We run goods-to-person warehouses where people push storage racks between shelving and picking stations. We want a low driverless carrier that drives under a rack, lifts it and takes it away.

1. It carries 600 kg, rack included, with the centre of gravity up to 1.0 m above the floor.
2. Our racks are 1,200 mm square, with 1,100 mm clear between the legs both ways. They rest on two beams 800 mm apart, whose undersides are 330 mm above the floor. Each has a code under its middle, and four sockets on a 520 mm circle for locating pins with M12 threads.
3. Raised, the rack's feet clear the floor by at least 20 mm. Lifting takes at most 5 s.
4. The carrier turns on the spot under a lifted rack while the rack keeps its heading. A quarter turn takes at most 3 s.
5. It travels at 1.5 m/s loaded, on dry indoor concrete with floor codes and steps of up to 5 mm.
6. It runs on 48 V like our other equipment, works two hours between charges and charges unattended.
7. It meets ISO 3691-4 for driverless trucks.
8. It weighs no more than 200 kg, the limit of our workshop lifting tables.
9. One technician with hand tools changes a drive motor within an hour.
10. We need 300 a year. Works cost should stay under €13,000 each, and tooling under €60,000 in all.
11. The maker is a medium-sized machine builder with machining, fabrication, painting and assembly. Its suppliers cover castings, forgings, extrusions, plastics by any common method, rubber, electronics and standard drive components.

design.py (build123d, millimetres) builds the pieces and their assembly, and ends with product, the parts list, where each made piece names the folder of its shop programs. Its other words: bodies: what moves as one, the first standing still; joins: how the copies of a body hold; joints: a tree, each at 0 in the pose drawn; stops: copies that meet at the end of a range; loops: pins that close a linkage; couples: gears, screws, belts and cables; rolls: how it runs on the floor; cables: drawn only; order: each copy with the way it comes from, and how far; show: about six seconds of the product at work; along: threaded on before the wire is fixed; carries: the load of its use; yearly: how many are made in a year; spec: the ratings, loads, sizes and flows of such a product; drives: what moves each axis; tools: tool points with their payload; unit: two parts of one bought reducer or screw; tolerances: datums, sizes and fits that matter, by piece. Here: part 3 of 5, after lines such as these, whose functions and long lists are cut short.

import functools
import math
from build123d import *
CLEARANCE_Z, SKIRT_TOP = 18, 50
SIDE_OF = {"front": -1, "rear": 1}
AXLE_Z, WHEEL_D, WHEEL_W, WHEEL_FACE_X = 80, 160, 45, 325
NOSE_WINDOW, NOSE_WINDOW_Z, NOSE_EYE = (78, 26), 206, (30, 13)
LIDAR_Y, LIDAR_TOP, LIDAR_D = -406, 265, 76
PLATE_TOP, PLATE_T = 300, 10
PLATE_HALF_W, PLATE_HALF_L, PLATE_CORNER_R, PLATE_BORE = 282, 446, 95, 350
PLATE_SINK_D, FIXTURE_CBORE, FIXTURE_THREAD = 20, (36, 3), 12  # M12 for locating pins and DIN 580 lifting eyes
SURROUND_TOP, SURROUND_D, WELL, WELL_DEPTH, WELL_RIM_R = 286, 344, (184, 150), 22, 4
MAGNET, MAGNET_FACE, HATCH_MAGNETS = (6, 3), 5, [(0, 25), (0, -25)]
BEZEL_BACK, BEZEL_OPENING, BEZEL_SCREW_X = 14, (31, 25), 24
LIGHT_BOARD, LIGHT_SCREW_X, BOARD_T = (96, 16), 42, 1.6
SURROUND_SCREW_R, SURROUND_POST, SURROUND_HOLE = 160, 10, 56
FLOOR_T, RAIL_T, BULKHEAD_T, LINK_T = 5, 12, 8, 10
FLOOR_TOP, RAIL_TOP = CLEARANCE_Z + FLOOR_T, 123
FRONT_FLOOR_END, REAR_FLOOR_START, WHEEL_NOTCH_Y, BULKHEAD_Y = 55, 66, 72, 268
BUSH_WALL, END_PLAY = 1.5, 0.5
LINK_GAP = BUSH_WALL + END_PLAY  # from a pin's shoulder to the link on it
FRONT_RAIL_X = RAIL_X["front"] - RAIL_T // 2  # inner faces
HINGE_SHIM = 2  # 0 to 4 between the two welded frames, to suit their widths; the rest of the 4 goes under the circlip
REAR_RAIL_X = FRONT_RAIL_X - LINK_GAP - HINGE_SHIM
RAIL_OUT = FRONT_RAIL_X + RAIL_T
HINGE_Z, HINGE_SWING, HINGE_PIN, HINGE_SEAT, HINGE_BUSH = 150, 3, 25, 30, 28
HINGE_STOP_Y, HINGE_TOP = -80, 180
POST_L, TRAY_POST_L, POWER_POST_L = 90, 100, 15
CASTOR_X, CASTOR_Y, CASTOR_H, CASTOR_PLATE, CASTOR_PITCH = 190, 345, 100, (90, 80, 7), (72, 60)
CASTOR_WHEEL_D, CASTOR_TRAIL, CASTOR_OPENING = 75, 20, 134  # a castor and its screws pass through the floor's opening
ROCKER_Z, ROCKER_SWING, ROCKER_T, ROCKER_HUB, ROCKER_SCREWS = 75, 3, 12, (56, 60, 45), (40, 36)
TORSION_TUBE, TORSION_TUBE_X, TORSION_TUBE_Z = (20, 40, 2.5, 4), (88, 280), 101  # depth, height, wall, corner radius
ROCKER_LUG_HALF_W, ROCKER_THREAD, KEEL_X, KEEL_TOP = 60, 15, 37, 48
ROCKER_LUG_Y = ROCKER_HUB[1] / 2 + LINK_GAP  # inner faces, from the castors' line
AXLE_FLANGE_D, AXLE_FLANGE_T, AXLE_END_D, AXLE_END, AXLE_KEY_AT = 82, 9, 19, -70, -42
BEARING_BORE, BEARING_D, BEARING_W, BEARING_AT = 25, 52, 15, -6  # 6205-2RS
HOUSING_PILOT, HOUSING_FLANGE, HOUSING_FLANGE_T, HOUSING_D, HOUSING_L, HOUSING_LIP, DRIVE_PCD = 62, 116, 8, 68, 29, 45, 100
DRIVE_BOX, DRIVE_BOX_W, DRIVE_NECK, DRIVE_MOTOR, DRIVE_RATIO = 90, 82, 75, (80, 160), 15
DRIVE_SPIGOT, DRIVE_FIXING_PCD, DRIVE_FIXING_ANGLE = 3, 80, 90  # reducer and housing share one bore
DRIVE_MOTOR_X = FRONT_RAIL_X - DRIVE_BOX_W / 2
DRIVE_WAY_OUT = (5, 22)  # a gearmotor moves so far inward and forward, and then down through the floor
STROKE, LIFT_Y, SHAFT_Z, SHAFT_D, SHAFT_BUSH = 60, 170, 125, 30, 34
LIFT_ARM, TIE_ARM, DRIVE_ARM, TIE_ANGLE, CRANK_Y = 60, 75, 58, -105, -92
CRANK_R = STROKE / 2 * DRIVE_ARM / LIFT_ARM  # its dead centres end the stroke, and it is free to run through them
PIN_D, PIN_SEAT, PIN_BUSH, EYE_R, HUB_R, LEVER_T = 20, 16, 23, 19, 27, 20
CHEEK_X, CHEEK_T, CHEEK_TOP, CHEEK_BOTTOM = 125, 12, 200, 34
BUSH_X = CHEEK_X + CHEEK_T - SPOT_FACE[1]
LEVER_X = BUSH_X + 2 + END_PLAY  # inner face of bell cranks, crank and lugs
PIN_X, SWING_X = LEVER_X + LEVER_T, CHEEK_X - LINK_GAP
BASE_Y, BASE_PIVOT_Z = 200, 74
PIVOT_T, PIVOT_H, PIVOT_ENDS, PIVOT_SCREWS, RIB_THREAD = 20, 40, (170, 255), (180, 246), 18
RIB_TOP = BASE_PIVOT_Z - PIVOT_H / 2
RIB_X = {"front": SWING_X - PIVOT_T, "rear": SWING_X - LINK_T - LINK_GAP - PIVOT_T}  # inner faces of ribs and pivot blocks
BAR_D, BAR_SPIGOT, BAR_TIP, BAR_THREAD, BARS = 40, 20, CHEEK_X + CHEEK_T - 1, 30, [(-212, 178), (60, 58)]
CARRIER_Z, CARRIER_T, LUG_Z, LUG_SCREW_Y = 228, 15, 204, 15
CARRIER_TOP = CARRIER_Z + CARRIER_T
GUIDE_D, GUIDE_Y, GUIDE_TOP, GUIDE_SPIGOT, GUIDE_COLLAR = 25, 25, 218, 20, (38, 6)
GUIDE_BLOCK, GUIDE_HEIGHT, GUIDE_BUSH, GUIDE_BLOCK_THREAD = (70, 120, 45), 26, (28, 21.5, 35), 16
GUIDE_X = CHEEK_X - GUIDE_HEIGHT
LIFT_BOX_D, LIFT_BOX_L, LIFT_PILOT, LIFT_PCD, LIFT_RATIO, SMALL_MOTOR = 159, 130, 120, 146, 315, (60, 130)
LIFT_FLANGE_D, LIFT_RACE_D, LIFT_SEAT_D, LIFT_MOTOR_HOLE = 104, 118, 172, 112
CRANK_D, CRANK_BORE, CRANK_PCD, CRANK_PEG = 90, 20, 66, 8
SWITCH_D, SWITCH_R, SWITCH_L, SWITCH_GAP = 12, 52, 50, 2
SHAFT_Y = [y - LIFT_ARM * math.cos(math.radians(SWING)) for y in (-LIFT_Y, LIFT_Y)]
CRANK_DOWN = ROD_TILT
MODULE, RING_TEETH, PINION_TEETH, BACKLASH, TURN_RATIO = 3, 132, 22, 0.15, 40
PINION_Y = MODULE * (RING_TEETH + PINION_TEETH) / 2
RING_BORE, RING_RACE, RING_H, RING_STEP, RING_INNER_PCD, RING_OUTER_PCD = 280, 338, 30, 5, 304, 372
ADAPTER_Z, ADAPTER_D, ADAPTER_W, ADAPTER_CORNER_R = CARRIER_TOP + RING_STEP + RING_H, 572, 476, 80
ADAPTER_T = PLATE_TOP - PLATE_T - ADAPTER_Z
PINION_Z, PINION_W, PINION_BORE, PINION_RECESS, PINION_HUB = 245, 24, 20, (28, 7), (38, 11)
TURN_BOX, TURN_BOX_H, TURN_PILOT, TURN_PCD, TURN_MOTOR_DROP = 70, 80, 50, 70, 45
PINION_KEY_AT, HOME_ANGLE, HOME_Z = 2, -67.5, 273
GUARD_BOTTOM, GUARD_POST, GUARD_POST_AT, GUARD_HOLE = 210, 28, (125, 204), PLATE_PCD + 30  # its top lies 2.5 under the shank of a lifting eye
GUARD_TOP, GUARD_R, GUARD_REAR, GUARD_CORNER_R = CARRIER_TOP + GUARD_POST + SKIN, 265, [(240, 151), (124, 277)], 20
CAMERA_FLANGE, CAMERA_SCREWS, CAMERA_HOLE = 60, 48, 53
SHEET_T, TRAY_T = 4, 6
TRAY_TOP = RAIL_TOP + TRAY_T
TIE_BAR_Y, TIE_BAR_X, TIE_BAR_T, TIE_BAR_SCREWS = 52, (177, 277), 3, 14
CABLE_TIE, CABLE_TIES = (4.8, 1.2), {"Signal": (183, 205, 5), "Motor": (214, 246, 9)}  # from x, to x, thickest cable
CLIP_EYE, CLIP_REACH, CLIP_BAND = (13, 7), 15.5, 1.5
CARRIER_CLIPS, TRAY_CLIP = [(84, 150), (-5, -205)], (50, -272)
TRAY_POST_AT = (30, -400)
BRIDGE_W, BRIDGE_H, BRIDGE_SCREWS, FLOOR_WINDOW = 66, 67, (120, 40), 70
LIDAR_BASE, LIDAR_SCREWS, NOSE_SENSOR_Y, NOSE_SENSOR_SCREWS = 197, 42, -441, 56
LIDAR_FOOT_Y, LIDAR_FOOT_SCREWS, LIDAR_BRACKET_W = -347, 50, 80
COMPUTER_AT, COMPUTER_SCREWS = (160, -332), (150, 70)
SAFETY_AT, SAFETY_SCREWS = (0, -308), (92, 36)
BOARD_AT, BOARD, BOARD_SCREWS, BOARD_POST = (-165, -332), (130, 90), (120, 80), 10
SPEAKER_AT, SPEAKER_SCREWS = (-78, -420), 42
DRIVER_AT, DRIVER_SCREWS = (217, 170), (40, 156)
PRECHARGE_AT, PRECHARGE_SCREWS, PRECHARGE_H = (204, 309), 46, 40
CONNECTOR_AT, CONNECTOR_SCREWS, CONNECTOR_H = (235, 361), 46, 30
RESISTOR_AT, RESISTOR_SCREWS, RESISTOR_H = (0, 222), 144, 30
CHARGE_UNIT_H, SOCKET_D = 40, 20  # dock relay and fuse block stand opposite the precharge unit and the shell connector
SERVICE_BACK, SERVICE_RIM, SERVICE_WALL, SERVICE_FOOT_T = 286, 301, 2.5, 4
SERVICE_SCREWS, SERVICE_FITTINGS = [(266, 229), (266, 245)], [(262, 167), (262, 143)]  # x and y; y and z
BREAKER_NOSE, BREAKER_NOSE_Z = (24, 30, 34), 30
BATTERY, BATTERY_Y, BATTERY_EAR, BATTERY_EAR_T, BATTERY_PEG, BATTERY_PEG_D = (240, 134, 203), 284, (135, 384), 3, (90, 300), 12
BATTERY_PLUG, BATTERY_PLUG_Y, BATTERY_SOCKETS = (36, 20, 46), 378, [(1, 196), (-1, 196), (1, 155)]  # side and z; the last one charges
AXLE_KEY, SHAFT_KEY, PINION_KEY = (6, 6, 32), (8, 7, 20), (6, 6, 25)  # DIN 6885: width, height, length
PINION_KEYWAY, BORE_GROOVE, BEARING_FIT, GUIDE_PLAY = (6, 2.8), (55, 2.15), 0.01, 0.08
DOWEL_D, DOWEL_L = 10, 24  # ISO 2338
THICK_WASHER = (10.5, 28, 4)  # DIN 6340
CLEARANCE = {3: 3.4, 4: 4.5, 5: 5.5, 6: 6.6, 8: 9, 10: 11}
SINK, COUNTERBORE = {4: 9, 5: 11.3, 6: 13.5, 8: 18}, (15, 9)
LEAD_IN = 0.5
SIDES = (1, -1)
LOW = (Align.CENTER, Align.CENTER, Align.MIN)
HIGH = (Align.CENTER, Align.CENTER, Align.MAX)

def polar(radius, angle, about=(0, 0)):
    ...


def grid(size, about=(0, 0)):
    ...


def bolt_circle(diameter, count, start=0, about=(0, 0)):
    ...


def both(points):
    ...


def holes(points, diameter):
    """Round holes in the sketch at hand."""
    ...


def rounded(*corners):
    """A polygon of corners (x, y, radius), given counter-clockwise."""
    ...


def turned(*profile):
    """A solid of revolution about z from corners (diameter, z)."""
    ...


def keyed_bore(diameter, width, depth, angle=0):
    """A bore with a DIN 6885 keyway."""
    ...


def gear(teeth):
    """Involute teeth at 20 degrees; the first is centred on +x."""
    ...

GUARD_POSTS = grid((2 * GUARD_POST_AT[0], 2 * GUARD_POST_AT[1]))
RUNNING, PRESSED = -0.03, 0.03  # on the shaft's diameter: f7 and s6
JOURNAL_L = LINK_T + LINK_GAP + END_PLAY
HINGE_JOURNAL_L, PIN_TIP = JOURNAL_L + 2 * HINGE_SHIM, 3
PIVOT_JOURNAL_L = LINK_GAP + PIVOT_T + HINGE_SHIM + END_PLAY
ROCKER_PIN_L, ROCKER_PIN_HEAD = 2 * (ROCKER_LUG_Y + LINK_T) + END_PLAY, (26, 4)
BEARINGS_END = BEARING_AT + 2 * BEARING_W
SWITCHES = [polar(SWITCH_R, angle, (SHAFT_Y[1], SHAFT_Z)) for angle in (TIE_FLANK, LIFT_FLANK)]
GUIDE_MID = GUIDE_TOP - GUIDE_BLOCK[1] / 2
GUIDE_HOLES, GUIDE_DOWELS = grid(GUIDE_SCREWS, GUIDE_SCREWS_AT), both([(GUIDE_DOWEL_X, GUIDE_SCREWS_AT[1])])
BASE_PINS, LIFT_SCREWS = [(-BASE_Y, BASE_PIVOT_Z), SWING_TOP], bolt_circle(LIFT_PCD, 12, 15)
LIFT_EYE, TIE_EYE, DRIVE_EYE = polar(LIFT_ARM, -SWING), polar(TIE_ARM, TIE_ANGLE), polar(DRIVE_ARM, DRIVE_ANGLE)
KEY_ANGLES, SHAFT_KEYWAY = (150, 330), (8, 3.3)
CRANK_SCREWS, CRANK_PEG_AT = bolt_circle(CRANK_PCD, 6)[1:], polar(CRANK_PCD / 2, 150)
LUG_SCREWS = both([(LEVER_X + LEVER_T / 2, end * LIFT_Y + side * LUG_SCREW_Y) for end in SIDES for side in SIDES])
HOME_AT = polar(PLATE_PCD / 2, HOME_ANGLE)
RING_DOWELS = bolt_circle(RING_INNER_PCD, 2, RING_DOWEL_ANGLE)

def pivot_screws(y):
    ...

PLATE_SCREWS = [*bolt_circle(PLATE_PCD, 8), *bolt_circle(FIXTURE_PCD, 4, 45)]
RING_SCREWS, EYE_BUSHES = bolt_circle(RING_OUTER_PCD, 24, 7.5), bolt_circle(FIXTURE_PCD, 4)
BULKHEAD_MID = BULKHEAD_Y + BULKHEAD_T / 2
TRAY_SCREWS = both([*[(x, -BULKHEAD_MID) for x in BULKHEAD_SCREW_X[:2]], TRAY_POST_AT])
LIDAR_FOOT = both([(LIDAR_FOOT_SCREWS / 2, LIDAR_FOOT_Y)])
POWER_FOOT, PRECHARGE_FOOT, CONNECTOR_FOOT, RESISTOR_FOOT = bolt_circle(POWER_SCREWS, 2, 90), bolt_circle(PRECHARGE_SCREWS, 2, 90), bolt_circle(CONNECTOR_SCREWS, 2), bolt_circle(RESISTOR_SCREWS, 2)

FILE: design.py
def make_bore_circlip():  # DIN 472, 52 x 2
    with BuildPart() as ring:
        with BuildSketch():
            Circle(BORE_GROOVE[0] / 2)
            holes([(0, -0.9)], 47.4)
            with Locations((0, -21)):
                Rectangle(20, 4.5, align=(Align.CENTER, Align.MAX))
            Rectangle(7.6, 30, align=(Align.CENTER, Align.MAX), mode=Mode.SUBTRACT)
            holes(both([(6.8, -23.3)]), 2.5)
        extrude(amount=2)
    return ring.part


@functools.cache
def key(width, height, length, square=False):
    """DIN 6885 A, or B if square; along z, standing out along x."""
    with BuildPart() as part:
        with BuildSketch(Plane.YZ):
            if square:
                Rectangle(width, length)
            else:
                SlotOverall(length, width, rotation=90)
        extrude(amount=height)
    return part.part


def make_dowel():
    return turned((0, 0), (DOWEL_D - 2, 0), (DOWEL_D, 1), (DOWEL_D, DOWEL_L - 1), (DOWEL_D - 2, DOWEL_L), (0, DOWEL_L))


def make_cable_clip():
    """Its screw stands at the origin, and the cables run along y."""
    width, height = CLIP_EYE
    with BuildPart() as clip:
        with BuildSketch(Plane.XZ):
            with Locations((-6, 0)):
                Rectangle(CLIP_REACH + 6, 2 * CLIP_BAND, align=Align.MIN)
            with Locations((CLIP_REACH, height / 2 + CLIP_BAND)):
                SlotOverall(width + 2 * CLIP_BAND, height + 2 * CLIP_BAND)
                SlotOverall(width, height, mode=Mode.SUBTRACT)
        extrude(amount=6, both=True)
        Hole(CLEARANCE[5] / 2)
    return clip.part


def make_magnet():
    return turned((0, 0), (MAGNET[0], 0), MAGNET, (0, MAGNET[1]))


def cable_tie(kind):
    """Round the cables that lie on a tie bar, and through two of its slots; z = 0 is the bar's underside."""
    (width, band), (start, end, cables) = CABLE_TIE, CABLE_TIES[kind]
    with BuildPart() as tie:
        with BuildSketch(Plane.XZ):
            add(rounded((start - band, -band, band), (end + band, -band, band), (end + band, TIE_BAR_T + cables + band, 2 + band), (start - band, TIE_BAR_T + cables + band, 2 + band)))
            add(rounded((start, 0, 0), (end, 0, 0), (end, TIE_BAR_T + cables, 2), (start, TIE_BAR_T + cables, 2)), mode=Mode.SUBTRACT)
        extrude(amount=width / 2, both=True)
        with Locations(((start + end) / 2, 0, TIE_BAR_T + cables + band / 2)):
            Box(8, 8, 5, align=LOW)
    return tie.part


def make_bearing_inner_ring():
    return turned((BEARING_BORE, 0), (33.6, 0), (33.6, BEARING_W), (BEARING_BORE, BEARING_W))


def make_bearing_outer_ring():
    return turned((33.8, 0.3), (45, 0.3), (45, 0), (BEARING_D, 0), (BEARING_D, BEARING_W), (45, BEARING_W), (45, BEARING_W - 0.3), (33.8, BEARING_W - 0.3))


def make_castor_plate():
    """z = 0 is its mounting face."""
    thickness = CASTOR_PLATE[2]
    with BuildPart() as plate:
        with BuildSketch():
            RectangleRounded(*CASTOR_PLATE[:2], 8)
            holes(grid(CASTOR_PITCH), CLEARANCE[8])
        extrude(amount=-thickness)
        add(turned((0, -thickness), (30, -thickness), (30, -11), (44, -11), (44, -16), (0, -16)))
    return plate.part


CASTOR_AXLE = (0, CASTOR_TRAIL, CASTOR_WHEEL_D / 2 - CASTOR_H)


def make_castor_fork():
    with BuildPart() as fork:
        add(turned((30.1, -7.1), (68, -7.1), (68, -19), (62, -22), (0, -22), (0, -16.1), (44.1, -16.1), (44.1, -10.9), (30.1, -10.9)))
        with BuildSketch(Plane.YZ):
            add(rounded((-26, -21, 0), (CASTOR_TRAIL - 12, CASTOR_AXLE[2] - 14, 12), (CASTOR_TRAIL + 15, CASTOR_AXLE[2] - 14, 12), (28, -21, 0)))
            holes([CASTOR_AXLE[1:]], 12.1)
        extrude(amount=7.9, both=True)
    return fork.part


def make_castor_wheels():
    side = [(12, 8), (CASTOR_WHEEL_D - 4, 8), (CASTOR_WHEEL_D, 10), (CASTOR_WHEEL_D, 26), (CASTOR_WHEEL_D - 4, 28), (48, 28), (46, 25), (20, 25), (18, 28), (0, 28)]
    return turned(*[(d, -z) for d, z in side[::-1]], *side)


# ---------------------------------------------------------------- gearmotors and slewing ring
def servo(size, length):
    """Stator, brake and encoder housing; the flange lies at z = 0, and two sockets stand out along -y."""
    with BuildPart() as motor:
        with BuildSketch():
            RectangleRounded(size, size, 5)
        extrude(amount=-10)
        with BuildSketch() as stator:
            Rectangle(size, size)
            chamfer(stator.vertices(), size / 6)
        extrude(amount=22 - length)
        Cylinder(size / 2 - 3, length, align=HIGH)
        with Locations((0, 4 - size / 2, 42 - length), (0, 4 - size / 2, 11 - length)):
            Box(20, 14, 16, align=(Align.CENTER, Align.MAX, Align.CENTER))
        add(turned((0, 1), (size / 4 + 0.1, 1), (size / 4 + 0.1, -13.9), (size / 2 + 1, -13.9), (size / 2 + 1, 59.9 - length), (size / 4 + 0.1, 59.9 - length), (size / 4 + 0.1, 13.9 - length), (0, 13.9 - length)), mode=Mode.SUBTRACT)
    return motor.part


def rotor(size, length, reach):
    return turned((0, 14 - length), (size / 4, 14 - length), (size / 4, 60 - length), (size / 2, 60 - length), (size / 2, -14), (size / 4, -14), (size / 4, reach), (0, reach))


def make_drive_motor():
    return servo(*DRIVE_MOTOR)


def make_drive_rotor():
    return rotor(*DRIVE_MOTOR, DRIVE_NECK - 20.2)


def make_small_motor():
    return servo(*SMALL_MOTOR)


def make_lift_rotor():
    return rotor(*SMALL_MOTOR, 30.8)


def make_turn_rotor():
    return rotor(*SMALL_MOTOR, TURN_BOX / 2 - 13.2)

def make_drive_reducer():
    """Mounting face at z = 0; the motor sits on its -x side."""
    with BuildPart() as box:
        with BuildSketch():
            RectangleRounded(DRIVE_BOX, DRIVE_BOX, 6)
        extrude(amount=-DRIVE_BOX_W)
        with BuildSketch(Plane.YZ.offset(-DRIVE_NECK)):
            with Locations((0, -DRIVE_BOX_W / 2)):
                RectangleRounded(DRIVE_MOTOR[0], DRIVE_MOTOR[0], 5)
        extrude(amount=DRIVE_NECK - DRIVE_BOX / 2 + 2)
        add(turned((HOUSING_LIP, 0), (HOUSING_PILOT + RUNNING, 0), (HOUSING_PILOT + RUNNING, DRIVE_SPIGOT - LEAD_IN), (HOUSING_PILOT - 1, DRIVE_SPIGOT), (HOUSING_LIP, DRIVE_SPIGOT)))
        add(turned((0, 0), (34.1, 0), (34.1, -7.9), (40.1, -7.9), (40.1, 7.9 - DRIVE_BOX_W), (34.1, 7.9 - DRIVE_BOX_W), (34.1, -DRIVE_BOX_W), (0, -DRIVE_BOX_W)), mode=Mode.SUBTRACT)
        with Locations((0, 0, -DRIVE_BOX_W / 2)):
            Cylinder(DRIVE_MOTOR[0] / 8 + 0.5, DRIVE_NECK, rotation=(0, -90, 0), align=LOW, mode=Mode.SUBTRACT)
        with PolarLocations(DRIVE_PCD / 2, 4, 45):
            Cylinder(8 / 2, 18, align=HIGH, mode=Mode.SUBTRACT)
        with PolarLocations(DRIVE_FIXING_PCD / 2, 2, DRIVE_FIXING_ANGLE):
            Cylinder(5 / 2, 12, align=HIGH, mode=Mode.SUBTRACT)
    return box.part


def make_drive_output():
    with BuildPart() as sleeve:
        add(turned((0, -2.5), (AXLE_END_D - 2, -2.5), (AXLE_END_D + 2, -0.5), (34, -0.5), (34, -8), (40, -8), (40, 8 - DRIVE_BOX_W), (34, 8 - DRIVE_BOX_W), (34, 0.5 - DRIVE_BOX_W), (0, 0.5 - DRIVE_BOX_W)))
        extrude(keyed_bore(AXLE_END_D, 6, 2.8), amount=-DRIVE_BOX_W, mode=Mode.SUBTRACT)
    return sleeve.part


def make_lift_reducer():
    """Mounting face at z = 0; behind it the main bearings, the cycloidal stage and the planetary stage."""
    flange, race = LIFT_FLANGE_D + 0.1, LIFT_RACE_D + 0.1
    with BuildPart() as box:
        add(turned((flange, CHEEK_T - 2), (LIFT_PILOT - 1, CHEEK_T - 2), (LIFT_PILOT + RUNNING, CHEEK_T - 3), (LIFT_PILOT + RUNNING, 0), (LIFT_BOX_D, 0), (LIFT_BOX_D, -24), (134, -24), (134, -62), (94, -68),
                   (94, 22 - LIFT_BOX_L), (82, 18 - LIFT_BOX_L), (82, -LIFT_BOX_L), (16, -LIFT_BOX_L), (16, 30.9 - LIFT_BOX_L), (40.1, 30.9 - LIFT_BOX_L), (40.1, -44.1), (race, -44.1), (race, -3.9), (flange, -3.9)))
        with Locations(*LIFT_SCREWS):
            Cylinder(6 / 2, 16, align=HIGH, mode=Mode.SUBTRACT)
    return box.part


def make_lift_output():
    face = LEVER_X - CHEEK_X
    with BuildPart() as flange:
        add(turned((0, 31 - LIFT_BOX_L), (40, 31 - LIFT_BOX_L), (40, -44), (LIFT_RACE_D, -44), (LIFT_RACE_D, -4), (LIFT_FLANGE_D, -4), (LIFT_FLANGE_D, face),
                   (CRANK_BORE + RUNNING, face), (CRANK_BORE + RUNNING, face + 5), (CRANK_BORE - 2, face + 6), (0, face + 6)))
        with Locations(*[(x, y, face) for x, y in CRANK_SCREWS]):
            Cylinder(8 / 2, 17, align=HIGH, mode=Mode.SUBTRACT)
        with Locations((*CRANK_PEG_AT, face)):
            Cylinder((CRANK_PEG + RUNNING) / 2, 10, align=LOW)  # drive dowel
    return flange.part


def make_turn_reducer():
    """Mounting face at z = 0; the motor sits on its -y side."""
    with BuildPart() as box:
        with BuildSketch():
            RectangleRounded(TURN_BOX, TURN_BOX, 4)
        extrude(amount=-TURN_BOX_H)
        add(turned((0, 0), (TURN_PILOT + RUNNING, 0), (TURN_PILOT + RUNNING, 4), (TURN_PILOT - 2, 5), (0, 5)))
        add(turned((0, 5), (26.1, 5), (26.1, -9.9), (36.1, -9.9), (36.1, -25.1), (26.1, -25.1), (26.1, -70.1), (0, -70.1)), mode=Mode.SUBTRACT)
        with Locations((0, 0, -TURN_MOTOR_DROP)):
            Cylinder(SMALL_MOTOR[0] / 8 + 0.5, TURN_BOX, rotation=(90, 0, 0), align=LOW, mode=Mode.SUBTRACT)
        with PolarLocations(TURN_PCD / 2, 4, 45):
            Cylinder(5 / 2, 12, align=HIGH, mode=Mode.SUBTRACT)
    return box.part


TURN_SHOULDER = PINION_Z - PINION_HUB[1] - CARRIER_Z
TURN_SHAFT_END = PINION_Z - CARRIER_Z + PINION_W - PINION_RECESS[1] - 0.5


def make_turn_output():
    d = PINION_BORE + RUNNING
    with BuildPart() as shaft:
        add(turned((0, -70), (26, -70), (26, -25), (36, -25), (36, -10), (26, -10), (26, TURN_SHOULDER), (d, TURN_SHOULDER), (d, TURN_SHAFT_END - 0.5), (d - 1, TURN_SHAFT_END), (8, TURN_SHAFT_END), (8, TURN_SHAFT_END - 17), (0, TURN_SHAFT_END - 17)))
        with Locations((PINION_BORE / 2 - 3.5, 0, PINION_Z - CARRIER_Z + PINION_KEY_AT)):
            add(key(*PINION_KEY), mode=Mode.SUBTRACT)
    return shaft.part


def make_slewing_inner_ring():
    with BuildPart() as ring:
        add(turned((RING_BORE, 0), (RING_RACE - 2, 0), (RING_RACE - 2, 12), (RING_RACE + 9, 17.5), (RING_RACE - 2, 23), (RING_RACE - 2, RING_H), (RING_BORE, RING_H)))
        with Locations((0, 0, RING_H)):
            with PolarLocations(RING_INNER_PCD / 2, 8, 22.5):
                CounterBoreHole(CLEARANCE[8] / 2, COUNTERBORE[0] / 2, COUNTERBORE[1])
            with PolarLocations(SURROUND_SCREW_R, 4):
                Cylinder(4 / 2, 8, align=HIGH, mode=Mode.SUBTRACT)
        with Locations(*RING_DOWELS):
            Cylinder(DOWEL_D / 2, DOWEL_L / 2, align=LOW, mode=Mode.SUBTRACT)
    return ring.part


def make_slewing_gear():
    top = RING_STEP + RING_H
    with BuildPart() as ring:
        extrude(gear(RING_TEETH).moved(Pos(0, 0, RING_STEP)), amount=RING_H, dir=(0, 0, 1))
        add(turned((0, 0), (RING_RACE - 1.8, 0), (RING_RACE - 1.8, 12), (RING_RACE + 9.2, 17.5), (RING_RACE - 1.8, 23), (RING_RACE - 1.8, RING_H), (PLATE_BORE, RING_H), (PLATE_BORE, top), (0, top)), mode=Mode.SUBTRACT)
        with Locations(*[(x, y, top) for x, y in RING_SCREWS]):
            Cylinder(8 / 2, 16, align=HIGH, mode=Mode.SUBTRACT)
    return ring.part


# ---------------------------------------------------------------- sensors, controls and power units
LIDAR_H = LIDAR_TOP - LIDAR_BASE


def make_lidar():
    with BuildPart() as lidar:
        with BuildSketch():
            RectangleRounded(60, 58, 10)
        extrude(amount=26)
        with BuildSketch(Plane.XZ):
            r = LIDAR_D / 2
            add(rounded((0, 26, 0), (36, 26, 0), (36, 35, 2), (29, 37, 0), (29, 41, 0), (r - 3, 49, 14), (r - 1.5, LIDAR_H - 10, 0), (r, LIDAR_H - 10, 0), (r, LIDAR_H, 1.5), (r - 4, LIDAR_H, 0), (r - 5, LIDAR_H - 1.5, 0), (0, LIDAR_H - 1.5, 0)))
        revolve(axis=Axis.Z)
        with Locations((0, 29, 13)):
            Cylinder(6, 16, rotation=(90, 0, 0))
        with Locations(*grid((LIDAR_SCREWS,) * 2)):
            Cylinder(4 / 2, 9, align=LOW, mode=Mode.SUBTRACT)
    return lidar.part


def make_nose_sensor():
    with BuildPart() as sensor:
        Box(72, 11, 22, align=LOW)
        fillet(sensor.edges().filter_by(Axis.Y), 2)
        with Locations((0, -5.5, 10)):
            Box(NOSE_EYE[0], 2, NOSE_EYE[1], mode=Mode.SUBTRACT)
        with Locations(*both([(NOSE_SENSOR_SCREWS / 2, 0)])):
            Cylinder(3 / 2, 7, align=LOW, mode=Mode.SUBTRACT)
    return sensor.part


def bezel_sensor(eyes, diameter):
    """A flanged sensor that stands in a bezel."""
    with BuildPart() as sensor:
        with BuildSketch():
            RectangleRounded(2 * BEZEL_SCREW_X + 10, 30, 4)
            holes(both([(BEZEL_SCREW_X, 0)]), 3.2)
        extrude(amount=-2)
        with BuildSketch(Plane.XY.offset(2)):
            RectangleRounded(BEZEL_OPENING[0] - 1, BEZEL_OPENING[1] - 1, 5)
        extrude(amount=-18)
        with Locations(*[(x, y, 2) for x, y in eyes]):
            Cylinder(diameter / 2, 3, mode=Mode.SUBTRACT)
    return sensor.part


def make_dock_sensor():
    return bezel_sensor(both([(5, -1)]), 5)


def make_safety_sonar():
    return bezel_sensor([(0, 0)], 18)


def make_code_camera():
    """Seat at z = 0, lens and ring light toward +z."""
    with BuildPart() as camera:
        with BuildSketch():
            RectangleRounded(CAMERA_FLANGE, CAMERA_FLANGE, 4)
            holes(grid((CAMERA_SCREWS,) * 2), CLEARANCE[4])
        extrude(amount=4)
        with BuildSketch():
            RectangleRounded(36, 36, 4)
        extrude(amount=-30)
        add(turned((0, 4), (54, 4), (54, 23), (52, 24), (46, 24), (46, 21), (30, 21), (28, 23), (22, 23), (20, 20), (0, 21)))
    return camera.part


def make_proximity_switch():
    """M12 x 1; it senses at z = 0."""
    return turned((0, 0), (12, 0), (12, -SWITCH_L + 8), (10, -SWITCH_L + 8), (10, -SWITCH_L), (0, -SWITCH_L))


@functools.cache
def thin_nut(d, flats, height):
    with BuildPart() as nut:
        with BuildSketch():
            RegularPolygon(flats / 2, 6, major_radius=False)
            Circle(d / 2, mode=Mode.SUBTRACT)
        extrude(amount=height)
    return nut.part


def make_stop_button():
    return turned((0, 5), (18, 5), (20, 4), (20, 0), (16, 0), (16, -10), (15, -10), (15, -30), (0, -30))


def make_stop_head():
    with BuildPart() as head:
        add(turned((0, 5), (14, 5), (14, 8), (28, 8), (30, 10), (28, 21), (0, 21)))
        fillet(head.edges().group_by(Axis.Z)[-1], 3)
        with PolarLocations(17, 12):  # grip flutes
            Cylinder(3, 21, align=LOW, mode=Mode.SUBTRACT)
    return head.part


def make_push_button():
    return turned((0, 4), (14, 4), (15, 3.5), (15, 2), (15.6, 2), (15.6, 3), (18, 3), (19, 2), (19, 0), (16, 0), (16, -15), (14, -15), (14, -28), (0, -28))


def make_charging_socket():
    return turned((0, -8), (16, -8), (16, 6), (19, 6), (19, 2), (24, 2), (24, 0), (SOCKET_D, 0), (SOCKET_D, -10), (18, -10), (18, -20), (0, -20))


def make_sonar():
    return turned((0, 0.5), (11, 0.5), (13, 2.5), (18, 2.5), (20, 1), (20, 0), (16, 0), (16, -14), (14, -14), (14, -22), (0, -22))


def boxed_unit(foot, body, screws, size, sockets, fins=0):
    """A case on a foot plate 2 thick, with sockets (x, y, width, length) on its lid and fins on its sides."""
    with BuildPart() as unit:
        with BuildSketch():
            RectangleRounded(*foot, 3)
            holes(screws, CLEARANCE[size])
        extrude(amount=2)
        with BuildSketch():
            RectangleRounded(*body[:2], 3)
        extrude(amount=body[2])
        for x, y, width, length in sockets:
            with Locations((x, y, body[2])):
                Box(width, length, 6, align=LOW)
        if fins:
            with Locations((0, 0, 8)), GridLocations(body[0], (body[1] - 16) / (fins - 1), 2, fins):
                Box(10, 4, body[2], align=LOW, mode=Mode.SUBTRACT)
    return unit.part


ANTENNAS = [(52, -30), (52, 30)]
COMPUTER_H, DRIVER_H, SAFETY_H, POWER_H = 40, 92, 42, 58


def make_computer():
    with BuildPart() as unit:
        add(boxed_unit((162, 92), (136, 92, COMPUTER_H), grid(COMPUTER_SCREWS), 4, [(-45, y, 16, 14) for y in (-30, -10, 10, 30)] + [(0, 30, 24, 12)], 9))
        with Locations(*[(x, y, COMPUTER_H) for x, y in ANTENNAS]):
            Cylinder(3, 7, align=HIGH, mode=Mode.SUBTRACT)
    return unit.part


def make_antenna():
    with BuildPart() as antenna:
        add(turned((0, -6), (6, -6), (6, 0), (9, 0), (7, 28), (0, 28)))
        fillet(antenna.edges().group_by(Axis.Z)[-1], 3)
    return antenna.part


def make_safety_controller():
    return boxed_unit((102, 48), (80, 48, SAFETY_H), grid(SAFETY_SCREWS), 4, [(0, -15, 72, 10), (0, 15, 72, 10)])


def make_servo_driver():
    return boxed_unit((56, 170), (56, 140, DRIVER_H), grid(DRIVER_SCREWS), 5, [(0, y, 36, 16) for y in (-54, -27, 0, 27, 54)], 14)


def make_converter():
    return boxed_unit((50, 86), (50, 62, POWER_H), POWER_FOOT, 4, [(0, -20, 30, 12), (0, 20, 30, 12)], 6)


def make_breaker():
    with BuildPart() as unit:
        add(boxed_unit((50, 86), (50, 36, POWER_H), POWER_FOOT, 4, [(-12, 0, 14, 24), (12, 0, 14, 24)]))
        with Locations((25, 0, BREAKER_NOSE_Z)):
            Box(*BREAKER_NOSE)
            Box(44, 26, 7)  # toggle, behind the hatch
    return unit.part


def make_contactor():
    with BuildPart() as unit:
        add(boxed_unit((30, 86), (28, 28, POWER_H), POWER_FOOT, 4, [(0, -14, 12, 12), (0, 14, 12, 12)]))
        Cylinder(25, POWER_H, align=LOW)
    return unit.part


def make_precharge_unit():
    return boxed_unit((30, 56), (30, 34, PRECHARGE_H), PRECHARGE_FOOT, 4, [(0, -9, 24, 10), (0, 9, 24, 10)])


def make_dock_relay():
    return boxed_unit((26, 56), (26, 34, CHARGE_UNIT_H), PRECHARGE_FOOT, 4, [(-7, 6, 10, 14), (7, 6, 10, 14), (0, -11, 14, 8)])


def make_fuse_block():
    return boxed_unit((56, 22), (36, 22, CHARGE_UNIT_H), CONNECTOR_FOOT, 4, [(-9, 0, 12, 18), (9, 0, 12, 18)])


def make_braking_resistor():
    return boxed_unit((156, 60), (130, 60, RESISTOR_H), RESISTOR_FOOT, 4, [(-40, 0, 16, 16)])


def make_shell_connector():
    return boxed_unit((56, 22), (36, 22, CONNECTOR_H), CONNECTOR_FOOT, 4, [(0, -6, 32, 8), (0, 6, 32, 8)])


def make_battery():
    """It stands on two pegs, and lifts out by its handle through the opening of the rear cover."""
    width, length, height = BATTERY
    with BuildPart() as pack:
        with BuildSketch(Plane.XY.offset(FLOOR_TOP)):
            with Locations((0, BATTERY_Y + length / 2)):
                RectangleRounded(width, length, 18)
        extrude(amount=height)
        with Locations((0, BATTERY_Y + length / 2, FLOOR_TOP + height)):
            Box(110, 70, 26, align=HIGH, mode=Mode.SUBTRACT)
            Box(110, 16, 6, align=HIGH)
        with Locations(*[(x, y, FLOOR_TOP) for x, y in both([BATTERY_PEG])]):
            Cone(BATTERY_PEG_D / 2 - 1, BATTERY_PEG_D / 2, FLOOR_T - 1, align=HIGH)
        with BuildSketch(Plane.XY.offset(TRAY_TOP)):
            with Locations((0, BATTERY_EAR[1])):
                RectangleRounded(2 * BATTERY_EAR[0] + 16, 20, 4)
            holes(both([BATTERY_EAR]), CLEARANCE[5])
        extrude(amount=BATTERY_EAR_T)
        with Locations(*[socket_place(side, z) for side, z in BATTERY_SOCKETS]):
            Box(BATTERY_PLUG[0] + 4, BATTERY_PLUG[1] + 4, 6, align=HIGH)
            Box(BATTERY_PLUG[0] - 4, BATTERY_PLUG[1] - 4, 15, align=HIGH, mode=Mode.SUBTRACT)
    return pack.part


def socket_place(side, z):
    return across(side * (BATTERY[0] / 2 + 6), BATTERY_PLUG_Y, z, side)


def make_battery_plug():
    with BuildPart() as plug:
        with BuildSketch():
            RectangleRounded(*BATTERY_PLUG[:2], 3)
        extrude(amount=BATTERY_PLUG[2])
        Box(BATTERY_PLUG[0] - 4, BATTERY_PLUG[1] - 4 + PRESSED, 14, align=HIGH)  # gripped by the socket's springs
    return plug.part


def make_speaker():
    with BuildPart() as speaker:
        with BuildSketch():
            RectangleRounded(52, 52, 5)
            holes(grid((SPEAKER_SCREWS,) * 2), CLEARANCE[3])
        extrude(amount=2)
        add(turned((0, 2), (48, 2), (30, 18), (40, 18), (40, 32), (0, 32)))
        Cone(22, 8, 10, align=LOW, mode=Mode.SUBTRACT)
    return speaker.part


# ---------------------------------------------------------------- where the pieces go, in the order of assembly
FRONT, REAR, BASE, CARRIER, TURNTABLE = "front frame", "rear frame", "lift base", "carrier", "turntable"
FRAME = {"front": FRONT, "rear": REAR}
HAND = {1: "left", -1: "right"}
UP, DOWN, AHEAD, ASTERN = (0, 0, 1), (0, 0, -1), (0, -1, 0), (0, 1, 0)
TURNED, FLIPPED = Rot(0, 0, 180), Rot(180, 0, 0)
PLACES, BODIES, JOINS, JOINTS, LOOPS = {}, {FRONT: []}, [], [], []


def across(x, y=0, z=0, way=1, spin=0):
    """A place whose z runs along way * x, and whose y points up."""
    return Plane((x, y, z), x_dir=(0, way, 0), z_dir=(way, 0, 0)).location * Rot(0, 0, spin)


def along(x, y, z, way=-1):
    """A place whose z runs along way * y, and whose y points up."""
    return Plane((x, y, z), x_dir=(-way, 0, 0), z_dir=(0, way, 0)).location


def plate_at(side, inner, thickness, y=0, z=0):
    """A plate that is drawn in y and z, its inner face that far from the middle."""
    return across(inner if side > 0 else -inner - thickness, y, z)


def on(place, points, z=0, flip=False):
    return [place * Pos(x, y, z) * (FLIPPED if flip else Pos()) for x, y in points]


def bring(names, way, travel, then):
    if then:
        return {"put": names, "path": [[round(v, 3) for v in move] for move in (Vector(way) * travel, Vector(then) * 500)]}
    return {"put": names, "from": [round(v, 4) for v in way], "travel": travel}


def put(body, piece, *places, way=None, travel=500, then=None):
    """Gives the body copies of a piece; the step that brings them, along their own z unless a way is given."""
    first = len(PLACES.setdefault(piece, [])) + 1
    PLACES[piece] += places
    names = [f"{piece}-{first + k}" for k in range(len(places))]
    BODIES.setdefault(body, []).extend(names)
    return bring(names, way or places[0].z_axis.direction, travel, then)


def together(*steps):
    return {**steps[0], "put": [name for step in steps for name in step["put"]]}


def group(name, steps, way=UP, travel=500, then=None):
    return [{"group": name, "steps": steps}, bring(["@" + name], way, travel, then)]


def join(kind, step, *others):
    JOINS.extend([name, other["put"][0], kind] for name in step["put"] for other in others)
    return step


def screws(body, size, length, places, head="Cap", **words):
    return put(body, f"{head} screw M{size}x{length}", *places, **words)


def sunk(body, size, length, place, points, z, sink=None):
    return screws(body, size, length, on(place, points, z - ((sink or SINK[size]) - 2.24 * size) / 2), "Countersunk")


def hinge(name, parent, body, at, axis=(1, 0, 0), **words):
    JOINTS.append({"name": name, "type": "hinge", "on": parent, "moves": body, "at": list(at), "axis": list(axis), **words})


def pinned(body, piece, place, into, **words):
    """A stepped pin, pressed in; the step of the pin and that of its circlip."""
    return join("press", put(body, piece, place, **words), into), put(body, f"Circlip {PIN_D}", place * Pos(0, 0, JOURNAL_L))


def retained(body, size, place, journal_l, **words):
    """The shim and the circlip on the tip of the pin at that place."""
    return [put(body, f"Shim {size}", place * Pos(0, 0, journal_l - HINGE_SHIM), **words), put(body, f"Circlip {size}", place * Pos(0, 0, journal_l), **words)]


def link_place(x, way, first, second):
    """A link from eye to eye (y, z); its upper face lies at x and looks way."""
    return Plane((x - way * LINK_T, *first), x_dir=(0, second[0] - first[0], second[1] - first[1]), z_dir=(way, 0, 0)).location


def bushed_link(body, piece, x, way, first, second):
    place = link_place(x, way, first, second)
    bar = put(body, piece, place)
    return [bar, join("press", put(body, "Bush 20", *on(place, [(0, 0), (math.dist(first, second), 0)], LINK_T)), bar)]


def rib_place(end, side):
    return (TURNED if end == "front" else Pos()) * plate_at(side * SIDE_OF[end], RIB_X[end], PIVOT_T)


def weldment(end):
    body, sign = FRAME[end], SIDE_OF[end]
    floor = put(body, f"{end.title()} floor", Pos(0, 0, CLEARANCE_Z))
    skirt = join("weld", put(body, "Skirt", TURNED if end == "front" else Pos(), way=(0, sign, 0)), floor)
    bulkhead = join("weld", put(body, "Bulkhead", along(0, sign * BULKHEAD_MID + BULKHEAD_T / 2, 0), way=UP), floor)
    steps = [floor, skirt, bulkhead]
    for side in SIDES:
        plate = join("weld", put(body, f"{end.title()} side plate", plate_at(side, FRONT_RAIL_X if end == "front" else REAR_RAIL_X, RAIL_T), way=UP), floor, bulkhead)
        steps += [plate, join("weld", put(body, "Rib", rib_place(end, side), way=UP), floor, bulkhead)]
        if end == "front":
            steps += [join("weld", put(body, "Rocker lug", along(0, -CASTOR_Y + side * (ROCKER_LUG_Y + LINK_T / 2) + LINK_T / 2, 0), way=UP), floor),
                      join("weld", put(body, "Torsion tube", Pos(side * sum(TORSION_TUBE_X) / 2, -BULKHEAD_Y - BULKHEAD_T - TORSION_TUBE[0] / 2, TORSION_TUBE_Z)), bulkhead)]
        else:
            steps += [join("weld", put(body, "Hinge arm", plate_at(side, REAR_RAIL_X - LINK_T, LINK_T), way=UP), floor, plate),
                      join("weld", put(body, "Castor bracket", Pos(side * CASTOR_X, CASTOR_Y, CASTOR_H) * Rot(0, 0, 90)), floor, bulkhead)]
    if end == "front":
        return steps + [join("weld", put(body, "Keel", plate_at(side, KEEL_X, BULKHEAD_T), way=(side, 0, 0), travel=35, then=UP), floor, bulkhead, named("Rocker lug-1"), named("Rocker lug-2")) for side in SIDES]
    return steps + [join("press", put(body, "Bush 25", across(side * REAR_RAIL_X, 0, HINGE_Z, side)), named(f"Hinge arm-{k}")) for k, side in enumerate(SIDES, 1)]


def named(copy):
    return {"put": [copy]}


def castor(end, side, parent):
    """It goes in from below with its screws, and is changed that way."""
    name, place = f"{end} {HAND[side]} castor", Pos(side * CASTOR_X, SIDE_OF[end] * CASTOR_Y, CASTOR_H)
    axle = place * Pos(CASTOR_AXLE) * Rot(0, 90, 0)
    hinge(f"{name} swivel", parent, f"{name} fork", place.position, UP)
    hinge(f"{name} wheel", f"{name} fork", f"{name} wheel", axle.position)
    return [together(put(parent, "Castor plate", place, way=DOWN), put(f"{name} fork", "Castor fork", place), put(f"{name} wheel", "Castor wheel", axle)),
            screws(parent, 8, 16, on(place, grid(CASTOR_PITCH), -CASTOR_PLATE[2], True))]


def castors():
    return [step for end, parent in (("front", "rocker"), ("rear", REAR)) for side in SIDES for step in castor(end, side, parent)]


def running_gear():
    seat, pin = Pos(0, -CASTOR_Y, CASTOR_H), along(0, -CASTOR_Y - ROCKER_LUG_Y - LINK_T, ROCKER_Z, 1)
    hinge("rocker", FRONT, "rocker", (0, -CASTOR_Y, ROCKER_Z), ASTERN, range=[-ROCKER_SWING, ROCKER_SWING], holds_by="load")  # passive: the floor under the wheels sets it
    hub = put("rocker", "Rocker hub", seat)
    rocker = [hub, *[join("press", put("rocker", "Bush 20", along(0, -CASTOR_Y + way * ROCKER_HUB[1] / 2, ROCKER_Z, way)), hub) for way in SIDES], put("rocker", "Rocker beam", seat),
              sunk("rocker", 8, 25, seat, grid(ROCKER_SCREWS), ROCKER_T)]
    return [*group("rocker", rocker), put(FRONT, "Rocker pin", pin, way=AHEAD), put(FRONT, "Circlip 20", pin * Pos(0, 0, ROCKER_PIN_L), travel=8, then=UP)]


def wheel_place(side):
    return across(side * RAIL_OUT, 0, AXLE_Z, side, 90 - 90 * side)


def drive_unit(side):
    """The gearmotor is plugged in under the finished chassis and goes up through the floor; the axle follows through the wheel arch."""
    wheel, spindle, place = f"{HAND[side]} wheel", f"{HAND[side]} wheel rotor", wheel_place(side)
    seat, motor = place * Pos(0, 0, -RAIL_T), along(side * DRIVE_MOTOR_X, -DRIVE_NECK, AXLE_Z, 1) * TURNED
    hinge(wheel, FRONT, wheel, place.position)
    hinge(spindle, FRONT, spindle, motor.position, ASTERN)
    x, y = -side * DRIVE_WAY_OUT[0], -DRIVE_WAY_OUT[1]
    from_below = {"put": [], "path": [[x, 0, 0], [0, y, 0], [0, 0, -300]]}
    gearmotor = together(from_below, put(FRONT, "Drive reducer", seat), put(wheel, "Drive output", seat), put(FRONT, "Drive motor", motor), put(spindle, "Drive rotor", motor))
    cartridge = [put(FRONT, "Bearing housing", place)]
    for z in (BEARING_AT, BEARING_AT + BEARING_W):
        cartridge.append(together(join("press", put(FRONT, "Bearing outer ring", place * Pos(0, 0, z)), cartridge[0]), put(wheel, "Bearing inner ring", place * Pos(0, 0, z))))
    cartridge += [put(FRONT, "Bore circlip 52", place * Pos(0, 0, BEARINGS_END)), join("press", put(wheel, "Axle", place), *[named(step["put"][1]) for step in cartridge[1:]]),
                  put(wheel, "Circlip 25", place * Pos(0, 0, BEARING_AT) * FLIPPED), put(wheel, "Key 6x32", place * Pos(AXLE_END_D / 2 - 3.5, 0, AXLE_KEY_AT), way=ASTERN)]
    return [gearmotor, screws(FRONT, 5, 20, on(place, bolt_circle(DRIVE_FIXING_PCD, 2, DRIVE_FIXING_ANGLE))),
            *group(f"{HAND[side]} axle", cartridge, (side, 0, 0)), screws(FRONT, 8, 35, on(place, bolt_circle(DRIVE_PCD, 4, 45), HOUSING_FLANGE_T))]


def rear_frame():
    hinge("chassis hinge", FRONT, REAR, (0, 0, HINGE_Z), range=[-HINGE_SWING, HINGE_SWING], holds_by="load")  # passive: the floor under the wheels sets it
    steps = group("rear frame", weldment("rear"), ASTERN)
    for k, side in enumerate(SIDES, 1):
        steps.append(put(FRONT, "Shim 25", across(side * FRONT_RAIL_X, 0, HINGE_Z, -side), way=UP))
        for piece, size, y in (("Hinge pin", HINGE_PIN, 0), ("Stop pin", PIN_D, HINGE_STOP_Y)):
            place = across(side * FRONT_RAIL_X, y, HINGE_Z, -side)
            steps += [join("press", put(FRONT, piece, place, way=(side, 0, 0)), named(f"Front side plate-{k}")), *retained(FRONT, size, place, HINGE_JOURNAL_L, travel=60, then=UP)]
    return steps


def floor_camera():
    place, seat = Pos(0, 0, FLOOR_TOP), Pos(0, 0, FLOOR_TOP + BRIDGE_H) * FLIPPED
    return [*group("floor camera", [put(FRONT, "Camera bridge", place), put(FRONT, "Code camera", seat), screws(FRONT, 4, 8, on(seat, grid((CAMERA_SCREWS,) * 2), 4))]),
            screws(FRONT, 4, 8, on(place, grid(BRIDGE_SCREWS), SHEET_T))]


def fitted_cheek(piece, side):
    """Its bushes, pins and guide block go in while it lies loose."""
    cheek, seat = put(BASE, piece, plate_at(side, CHEEK_X, CHEEK_T)), across(side * CHEEK_X, GUIDE_Y, GUIDE_MID, -side)
    block = put(BASE, "Guide block", seat)
    bushes = [join("press", put(BASE, "Guide bush", seat * along(0, way * GUIDE_BLOCK[1] / 2, GUIDE_HEIGHT, way)), block) for way in SIDES]
    steps = [cheek, join("press", put(BASE, "Bush 30", *[across(side * BUSH_X, y, SHAFT_Z, side) for y in SHAFT_Y]), cheek),
             *[join("press", put(BASE, pin, across(side * CHEEK_X, *at, -side), way=(side, 0, 0)), cheek) for pin, at in zip(("Pivot pin", "Base pin"), BASE_PINS)],
             *group(f"{HAND[side]} guide", [block, *bushes], (-side, 0, 0)),
             join("press", put(BASE, "Dowel", *on(seat, GUIDE_DOWELS, -CHEEK_T), way=(side, 0, 0)), cheek, block), screws(BASE, 8, 25, on(seat, GUIDE_HOLES, -CHEEK_T, True))]
    if side < 0:
        steps += [put(BASE, "Proximity switch", *[across(SWITCH_GAP - LEVER_X, *at, -1) for at in SWITCHES]), put(BASE, "Nut M12", *[across(-CHEEK_X, *at) for at in SWITCHES])]
    return group(f"{HAND[side]} cheek", steps, (side, 0, 0))


def lift_base():
    hinge("base pivot", FRONT, BASE, (0, -BASE_Y, BASE_PIVOT_Z))
    seat = across(CHEEK_X, CRANK_Y, SHAFT_Z)
    motor = seat * Pos(0, 0, -LIFT_BOX_L) * TURNED
    hinge("lift crank", BASE, "crank", seat.position, range=[0, 180], after={"chassis hinge": 0})
    hinge("lift rotor", BASE, "lift rotor", motor.position)
    steps = [*fitted_cheek("Motor cheek", 1),
             together(put(BASE, "Lift reducer", seat, way=(-1, 0, 0)), put("crank", "Lift output", seat * Rot(0, 0, CRANK_DOWN)), put(BASE, "Lift motor", motor), put("lift rotor", "Lift rotor", motor)),
             sunk(BASE, 6, 25, seat, LIFT_SCREWS, CHEEK_T), put(BASE, "Cross bar", *[across(0, *at, -1) for at in BARS]), *fitted_cheek("Switch cheek", -1)]
    for side in SIDES:
        ends = [across(side * (CHEEK_X + CHEEK_T), *at, side) for at in BARS]
        steps += [put(BASE, "Washer M10", *ends), screws(BASE, 10, 30, [end * Pos(0, 0, THICK_WASHER[2]) for end in ends])]
    return steps


def eye(shaft, offset):
    return SHAFT_Y[shaft] + offset[0], SHAFT_Z + offset[1]


SHAFTS = ["front shaft", "rear shaft"]
CRANK_PIN = polar(CRANK_R, CRANK_DOWN, (CRANK_Y, SHAFT_Z))
CIRCLIPS = []


def link_pin(body, side, at, into, piece="Link pin", **words):
    """The pin's step; its circlip waits until the links are on."""
    pin, circlip = pinned(body, piece, across(side * PIN_X, *at, side), into, **words)
    CIRCLIPS.append(circlip)
    return pin


def rod_pin(body, at, into):
    return link_pin(body, 1, at, into, "Rod pin", way=(-1, 0, 0))


def cranks():
    place = across(LEVER_X, CRANK_Y, SHAFT_Z, spin=CRANK_DOWN)
    crank = put("crank", "Crank", place)
    steps = [*group("crank", [crank, rod_pin("crank", CRANK_PIN, crank)], (1, 0, 0)), screws("crank", 8, 25, on(place, CRANK_SCREWS, LEVER_T - COUNTERBORE[1]))]
    for k, (body, y) in enumerate(zip(SHAFTS, SHAFT_Y)):
        hinge(body, BASE, body, (0, y, SHAFT_Z))
        seats = [across(0, y, SHAFT_Z, spin=angle) for angle in KEY_ANGLES]
        steps += [put(body, "Cross shaft", seats[0]),
                  *[put(body, "Key 8x20", seat * Pos(SHAFT_D / 2 - 4, 0, side * (PIN_X - LEVER_T / 2)), way=seat.x_axis.direction, travel=10, then=(side, 0, 0)) for seat in seats for side in SIDES]]
        for side in SIDES:
            driven = k == 1 and side == 1
            lever = put(body, "Driven bell crank" if driven else "Bell crank", plate_at(side, LEVER_X, LEVER_T, y, SHAFT_Z))
            pins = [link_pin(body, side, eye(k, offset), lever) for offset in (LIFT_EYE, TIE_EYE)] + ([rod_pin(body, eye(k, DRIVE_EYE), lever)] if driven else [])
            steps += [*group(f"{body} {HAND[side]} bell crank", [lever, *pins], (side, 0, 0)), put(body, "Circlip 30", across(side * (PIN_X + END_PLAY), y, SHAFT_Z, side))]
    return steps


def clips(body, places, screw_l):
    return [put(body, "Cable clip", *places), screws(body, 5, screw_l, [place * Pos(0, 0, 2 * CLIP_BAND) for place in places])]

def carrier():
    top, seat = Pos(0, 0, CARRIER_TOP), Pos(0, PINION_Y, CARRIER_Z)
    motor = along(0, PINION_Y - TURN_BOX / 2, CARRIER_Z - TURN_MOTOR_DROP, 1) * Rot(0, 0, -90)
    JOINTS.append({"name": "lift", "type": "slide", "on": BASE, "moves": CARRIER, "at": [0, GUIDE_Y, GUIDE_MID], "axis": list(UP), "range": [0, STROKE]})
    hinge("pinion", CARRIER, "pinion", seat.position, UP)
    hinge("turn rotor", CARRIER, "turn rotor", motor.position, ASTERN)
    steps = [put(CARRIER, "Carrier", Pos(0, 0, CARRIER_Z))]
    for side in SIDES:
        for y in (-LIFT_Y, LIFT_Y):
            lug = put(CARRIER, "Carrier lug", across(side * LEVER_X, y, LUG_Z, side), way=DOWN)
            steps += [lug, link_pin(CARRIER, side, (y, LUG_Z), lug)]
    guides = both([(GUIDE_X, GUIDE_Y)])
    steps += [screws(CARRIER, 8, 25, on(top, LUG_SCREWS)), put(CARRIER, "Guide rod", *on(top, guides, -CARRIER_T), way=DOWN), put(CARRIER, "Washer M10", *on(top, guides)), screws(CARRIER, 10, 20, on(top, guides, THICK_WASHER[2])),
              together(put(CARRIER, "Turn reducer", seat, way=DOWN), put("pinion", "Turn output", seat), put(CARRIER, "Turn motor", motor), put("turn rotor", "Turn rotor", motor)),
              sunk(CARRIER, 5, 25, seat, bolt_circle(TURN_PCD, 4, 45), CARRIER_T),
              *clips(CARRIER, [Pos(*at, CARRIER_Z) * Rot(0, 180, 0) for at in CARRIER_CLIPS], 12)]
    return group("carrier", steps)


def links():
    steps = []

    def hang(body, piece, side, parent, first, other, second):
        hinge(body, parent, body, (side * PIN_X, *first))
        LOOPS.append({"between": [body, other], "at": [side * PIN_X, *second], "axis": [1, 0, 0]})
        steps.extend(group(body, bushed_link(body, piece, side * (PIN_X + LINK_GAP), -side, first, second), (side, 0, 0)))

    hang("connecting rod", "Connecting rod", 1, "crank", CRANK_PIN, SHAFTS[1], eye(1, DRIVE_EYE))
    for side in SIDES:
        hang(f"{HAND[side]} tie", "Tie rod", side, SHAFTS[1], eye(1, TIE_EYE), SHAFTS[0], eye(0, TIE_EYE))
        for k, end in enumerate(FRAME):
            hang(f"{end} {HAND[side]} lift link", "Lift link", side, SHAFTS[k], eye(k, LIFT_EYE), CARRIER, (SIDE_OF[end] * LIFT_Y, LUG_Z))
    return steps + [together(*[step for step in CIRCLIPS if step["from"][0] == side]) for side in SIDES]


def pivots(side):
    """The front pivot block, and the rear one on its swing link, as they go on the pins of a cheek."""
    body, foot, head, inward = f"{HAND[side]} swing link", (BASE_Y, BASE_PIVOT_Z), BASE_PINS[1], (-side, 0, 0)
    hinge(body, REAR, body, (side * SWING_X, *foot))
    LOOPS.append({"between": [body, BASE], "at": [side * SWING_X, *head], "axis": [1, 0, 0]})
    front, rear = (put(FRAME[end], f"{end.title()} pivot block", rib_place(end, side)) for end in FRAME)
    front_bush = join("press", put(FRONT, "Bush 20", across(side * SWING_X, *BASE_PINS[0], side)), front)
    pin, circlip = pinned(REAR, "Link pin", across(side * (RIB_X["rear"] + PIVOT_T), *foot, side), rear)
    bar = put(body, "Swing link", link_place(side * SWING_X, side, foot, head))
    bushes = [join("press", put(body, "Bush 20", place), bar) for place in (across(side * SWING_X, *head, side), across(side * (SWING_X - LINK_T), *foot, -side))]
    return [*group(f"{HAND[side]} front pivot", [front, front_bush], inward, 35, DOWN),
            *retained(BASE, PIN_D, across(side * CHEEK_X, *BASE_PINS[0], -side), PIVOT_JOURNAL_L, travel=20, then=DOWN),
            *group(f"{HAND[side]} rear pivot", [rear, pin, *group(body, [bar, *bushes], (side, 0, 0)), circlip], inward, 25, DOWN),
            put(BASE, "Circlip 20", across(side * (CHEEK_X - JOURNAL_L), *head, -side), travel=20, then=ASTERN)]


def lift():
    """It is finished at the bench and lowered on to the four ribs; its blocks find their places before they are screwed down."""
    seats = [at for y in PIVOT_SCREWS for at in pivot_screws(y)]
    return [*group("lift", [*lift_base(), *cranks(), *carrier(), *links(), *pivots(1), *pivots(-1)]),
            *[screws(FRAME[end], 8, 55, on(Pos(), [(x, y) for x, y in seats if y * SIDE_OF[end] > 0], RIB_TOP + PIVOT_H)) for end in FRAME]]


def turntable():
    top, pinion = Pos(0, 0, CARRIER_TOP), Pos(0, PINION_Y, PINION_Z)
    hinge("turntable", CARRIER, TURNTABLE, top.position, UP)
    ring = together(put(CARRIER, "Slewing inner ring", top), put(TURNTABLE, "Slewing gear", top))
    dowels = join("press", put(CARRIER, "Dowel", *on(top, RING_DOWELS, -DOWEL_L / 2), way=DOWN), ring)
    return [put(CARRIER, "Code camera", top), screws(CARRIER, 4, 12, on(top, grid((CAMERA_SCREWS,) * 2), 4)),
            put(CARRIER, "Proximity switch", Pos(*HOME_AT, HOME_Z)), put(CARRIER, "Nut M12", *on(top, [HOME_AT])),
            *group("slewing ring", [ring, dowels]), screws(CARRIER, 8, 35, on(top, bolt_circle(RING_INNER_PCD, 8, 22.5), RING_H - COUNTERBORE[1])),
            put("pinion", "Key 6x25", pinion * Pos(PINION_BORE / 2 - 3.5, 0, PINION_KEY_AT), way=(1, 0, 0), travel=6, then=UP), put("pinion", "Pinion", pinion),
            put("pinion", "Washer M8", pinion * Pos(0, 0, PINION_W - PINION_RECESS[1])), screws("pinion", 8, 16, on(pinion, [(0, 0)], PINION_W - PINION_RECESS[1] + 2), "Button")]


def lift_guard():
    return [put(CARRIER, f"Standoff M4x{GUARD_POST}", *on(Pos(), GUARD_POSTS, CARRIER_TOP)), put(CARRIER, "Lift guard", Pos()), screws(CARRIER, 4, 8, on(Pos(), GUARD_POSTS, GUARD_TOP), "Button")]


def load_plate():
    adapter, posts = Pos(0, 0, ADAPTER_Z), bolt_circle(2 * SURROUND_SCREW_R, 4)
    seat = Pos(0, 0, PLATE_TOP - PLATE_T)
    plate = put(TURNTABLE, "Load plate", seat)
    return [put(CARRIER, f"Standoff M4x{SURROUND_POST}", *on(Pos(), posts, CARRIER_TOP + RING_H)), put(CARRIER, "Camera surround", Pos(0, 0, SURROUND_TOP)),
            screws(CARRIER, 4, 8, on(Pos(), posts, SURROUND_TOP), "Button"),
            *group("adapter", [put(TURNTABLE, "Adapter ring", adapter), screws(TURNTABLE, 6, 10, on(adapter, [HOME_AT], flip=True), "Button")]),  # its head marks home
            sunk(TURNTABLE, 8, 25, adapter, RING_SCREWS, ADAPTER_T),
            *group("load plate", [plate, join("press", put(TURNTABLE, "Eye bush", *on(seat, EYE_BUSHES), way=DOWN), plate)]), sunk(TURNTABLE, 8, 20, Pos(), PLATE_SCREWS, PLATE_TOP, PLATE_SINK_D)]


def footed(body, piece, at, z, points, size, length):
    """A unit that is screwed down through its foot plate."""
    return [put(body, piece, Pos(*at, z)), screws(body, size, length, on(Pos(*at, z), points, 2))]


def controls():
    tray, bracket, board_z = Pos(0, 0, TRAY_TOP), Pos(0, LIDAR_FOOT_Y, TRAY_TOP) * Rot(0, 0, -90), TRAY_TOP + BOARD_POST
    sensors = [put(FRONT, "Lidar bracket", bracket), put(FRONT, "Lidar", Pos(0, LIDAR_Y, LIDAR_BASE)), screws(FRONT, 4, 10, on(Pos(0, LIDAR_Y), grid((LIDAR_SCREWS,) * 2), LIDAR_BASE - SHEET_T, True)),
               put(FRONT, "Nose sensor", Pos(0, NOSE_SENSOR_Y, LIDAR_BASE), way=AHEAD), screws(FRONT, 3, 8, on(Pos(0, NOSE_SENSOR_Y), both([(NOSE_SENSOR_SCREWS / 2, 0)]), LIDAR_BASE - SHEET_T, True))]
    return [*footed(FRONT, "Speaker", SPEAKER_AT, FLOOR_TOP, grid((SPEAKER_SCREWS,) * 2), 3, 6), put(FRONT, f"Standoff M5x{TRAY_POST_L}", *on(Pos(), both([TRAY_POST_AT]), FLOOR_TOP)),
            put(FRONT, "Control tray", Pos(0, 0, RAIL_TOP)), screws(FRONT, 5, 12, on(tray, TRAY_SCREWS)),
            *footed(FRONT, "Computer", COMPUTER_AT, TRAY_TOP, grid(COMPUTER_SCREWS), 4, 8), put(FRONT, "Antenna", *on(tray * Pos(COMPUTER_AT), ANTENNAS, COMPUTER_H)),
            *footed(FRONT, "Safety controller", SAFETY_AT, TRAY_TOP, grid(SAFETY_SCREWS), 4, 8),
            put(FRONT, f"Standoff M3x{BOARD_POST}", *on(tray, grid(BOARD_SCREWS, BOARD_AT))), put(FRONT, "Interface board", Pos(*BOARD_AT, board_z)), screws(FRONT, 3, 6, on(Pos(), grid(BOARD_SCREWS, BOARD_AT), board_z + BOARD_T)),
            *group("lidar", sensors), screws(FRONT, 5, 10, on(tray, LIDAR_FOOT, SHEET_T)), *clips(FRONT, [tray * Pos(TRAY_CLIP) * Rot(0, 0, 90)], 8)]


BRAKE_RELEASE, CHARGING_SOCKET = (across(SERVICE_BACK, *at) for at in SERVICE_FITTINGS)


def service_box():
    fitted = [put(REAR, "Service box", Pos()), put(REAR, "Brake release", BRAKE_RELEASE), put(REAR, "Charging socket", CHARGING_SOCKET),
              *[put(REAR, nut, place * Pos(0, 0, -SERVICE_WALL) * FLIPPED) for nut, place in (("Nut M20", CHARGING_SOCKET), ("Nut M16", BRAKE_RELEASE))]]
    return [*group("service box", fitted, (1, 0, 0)), screws(REAR, 4, 8, on(Pos(), SERVICE_SCREWS, TRAY_TOP + SERVICE_FOOT_T))]
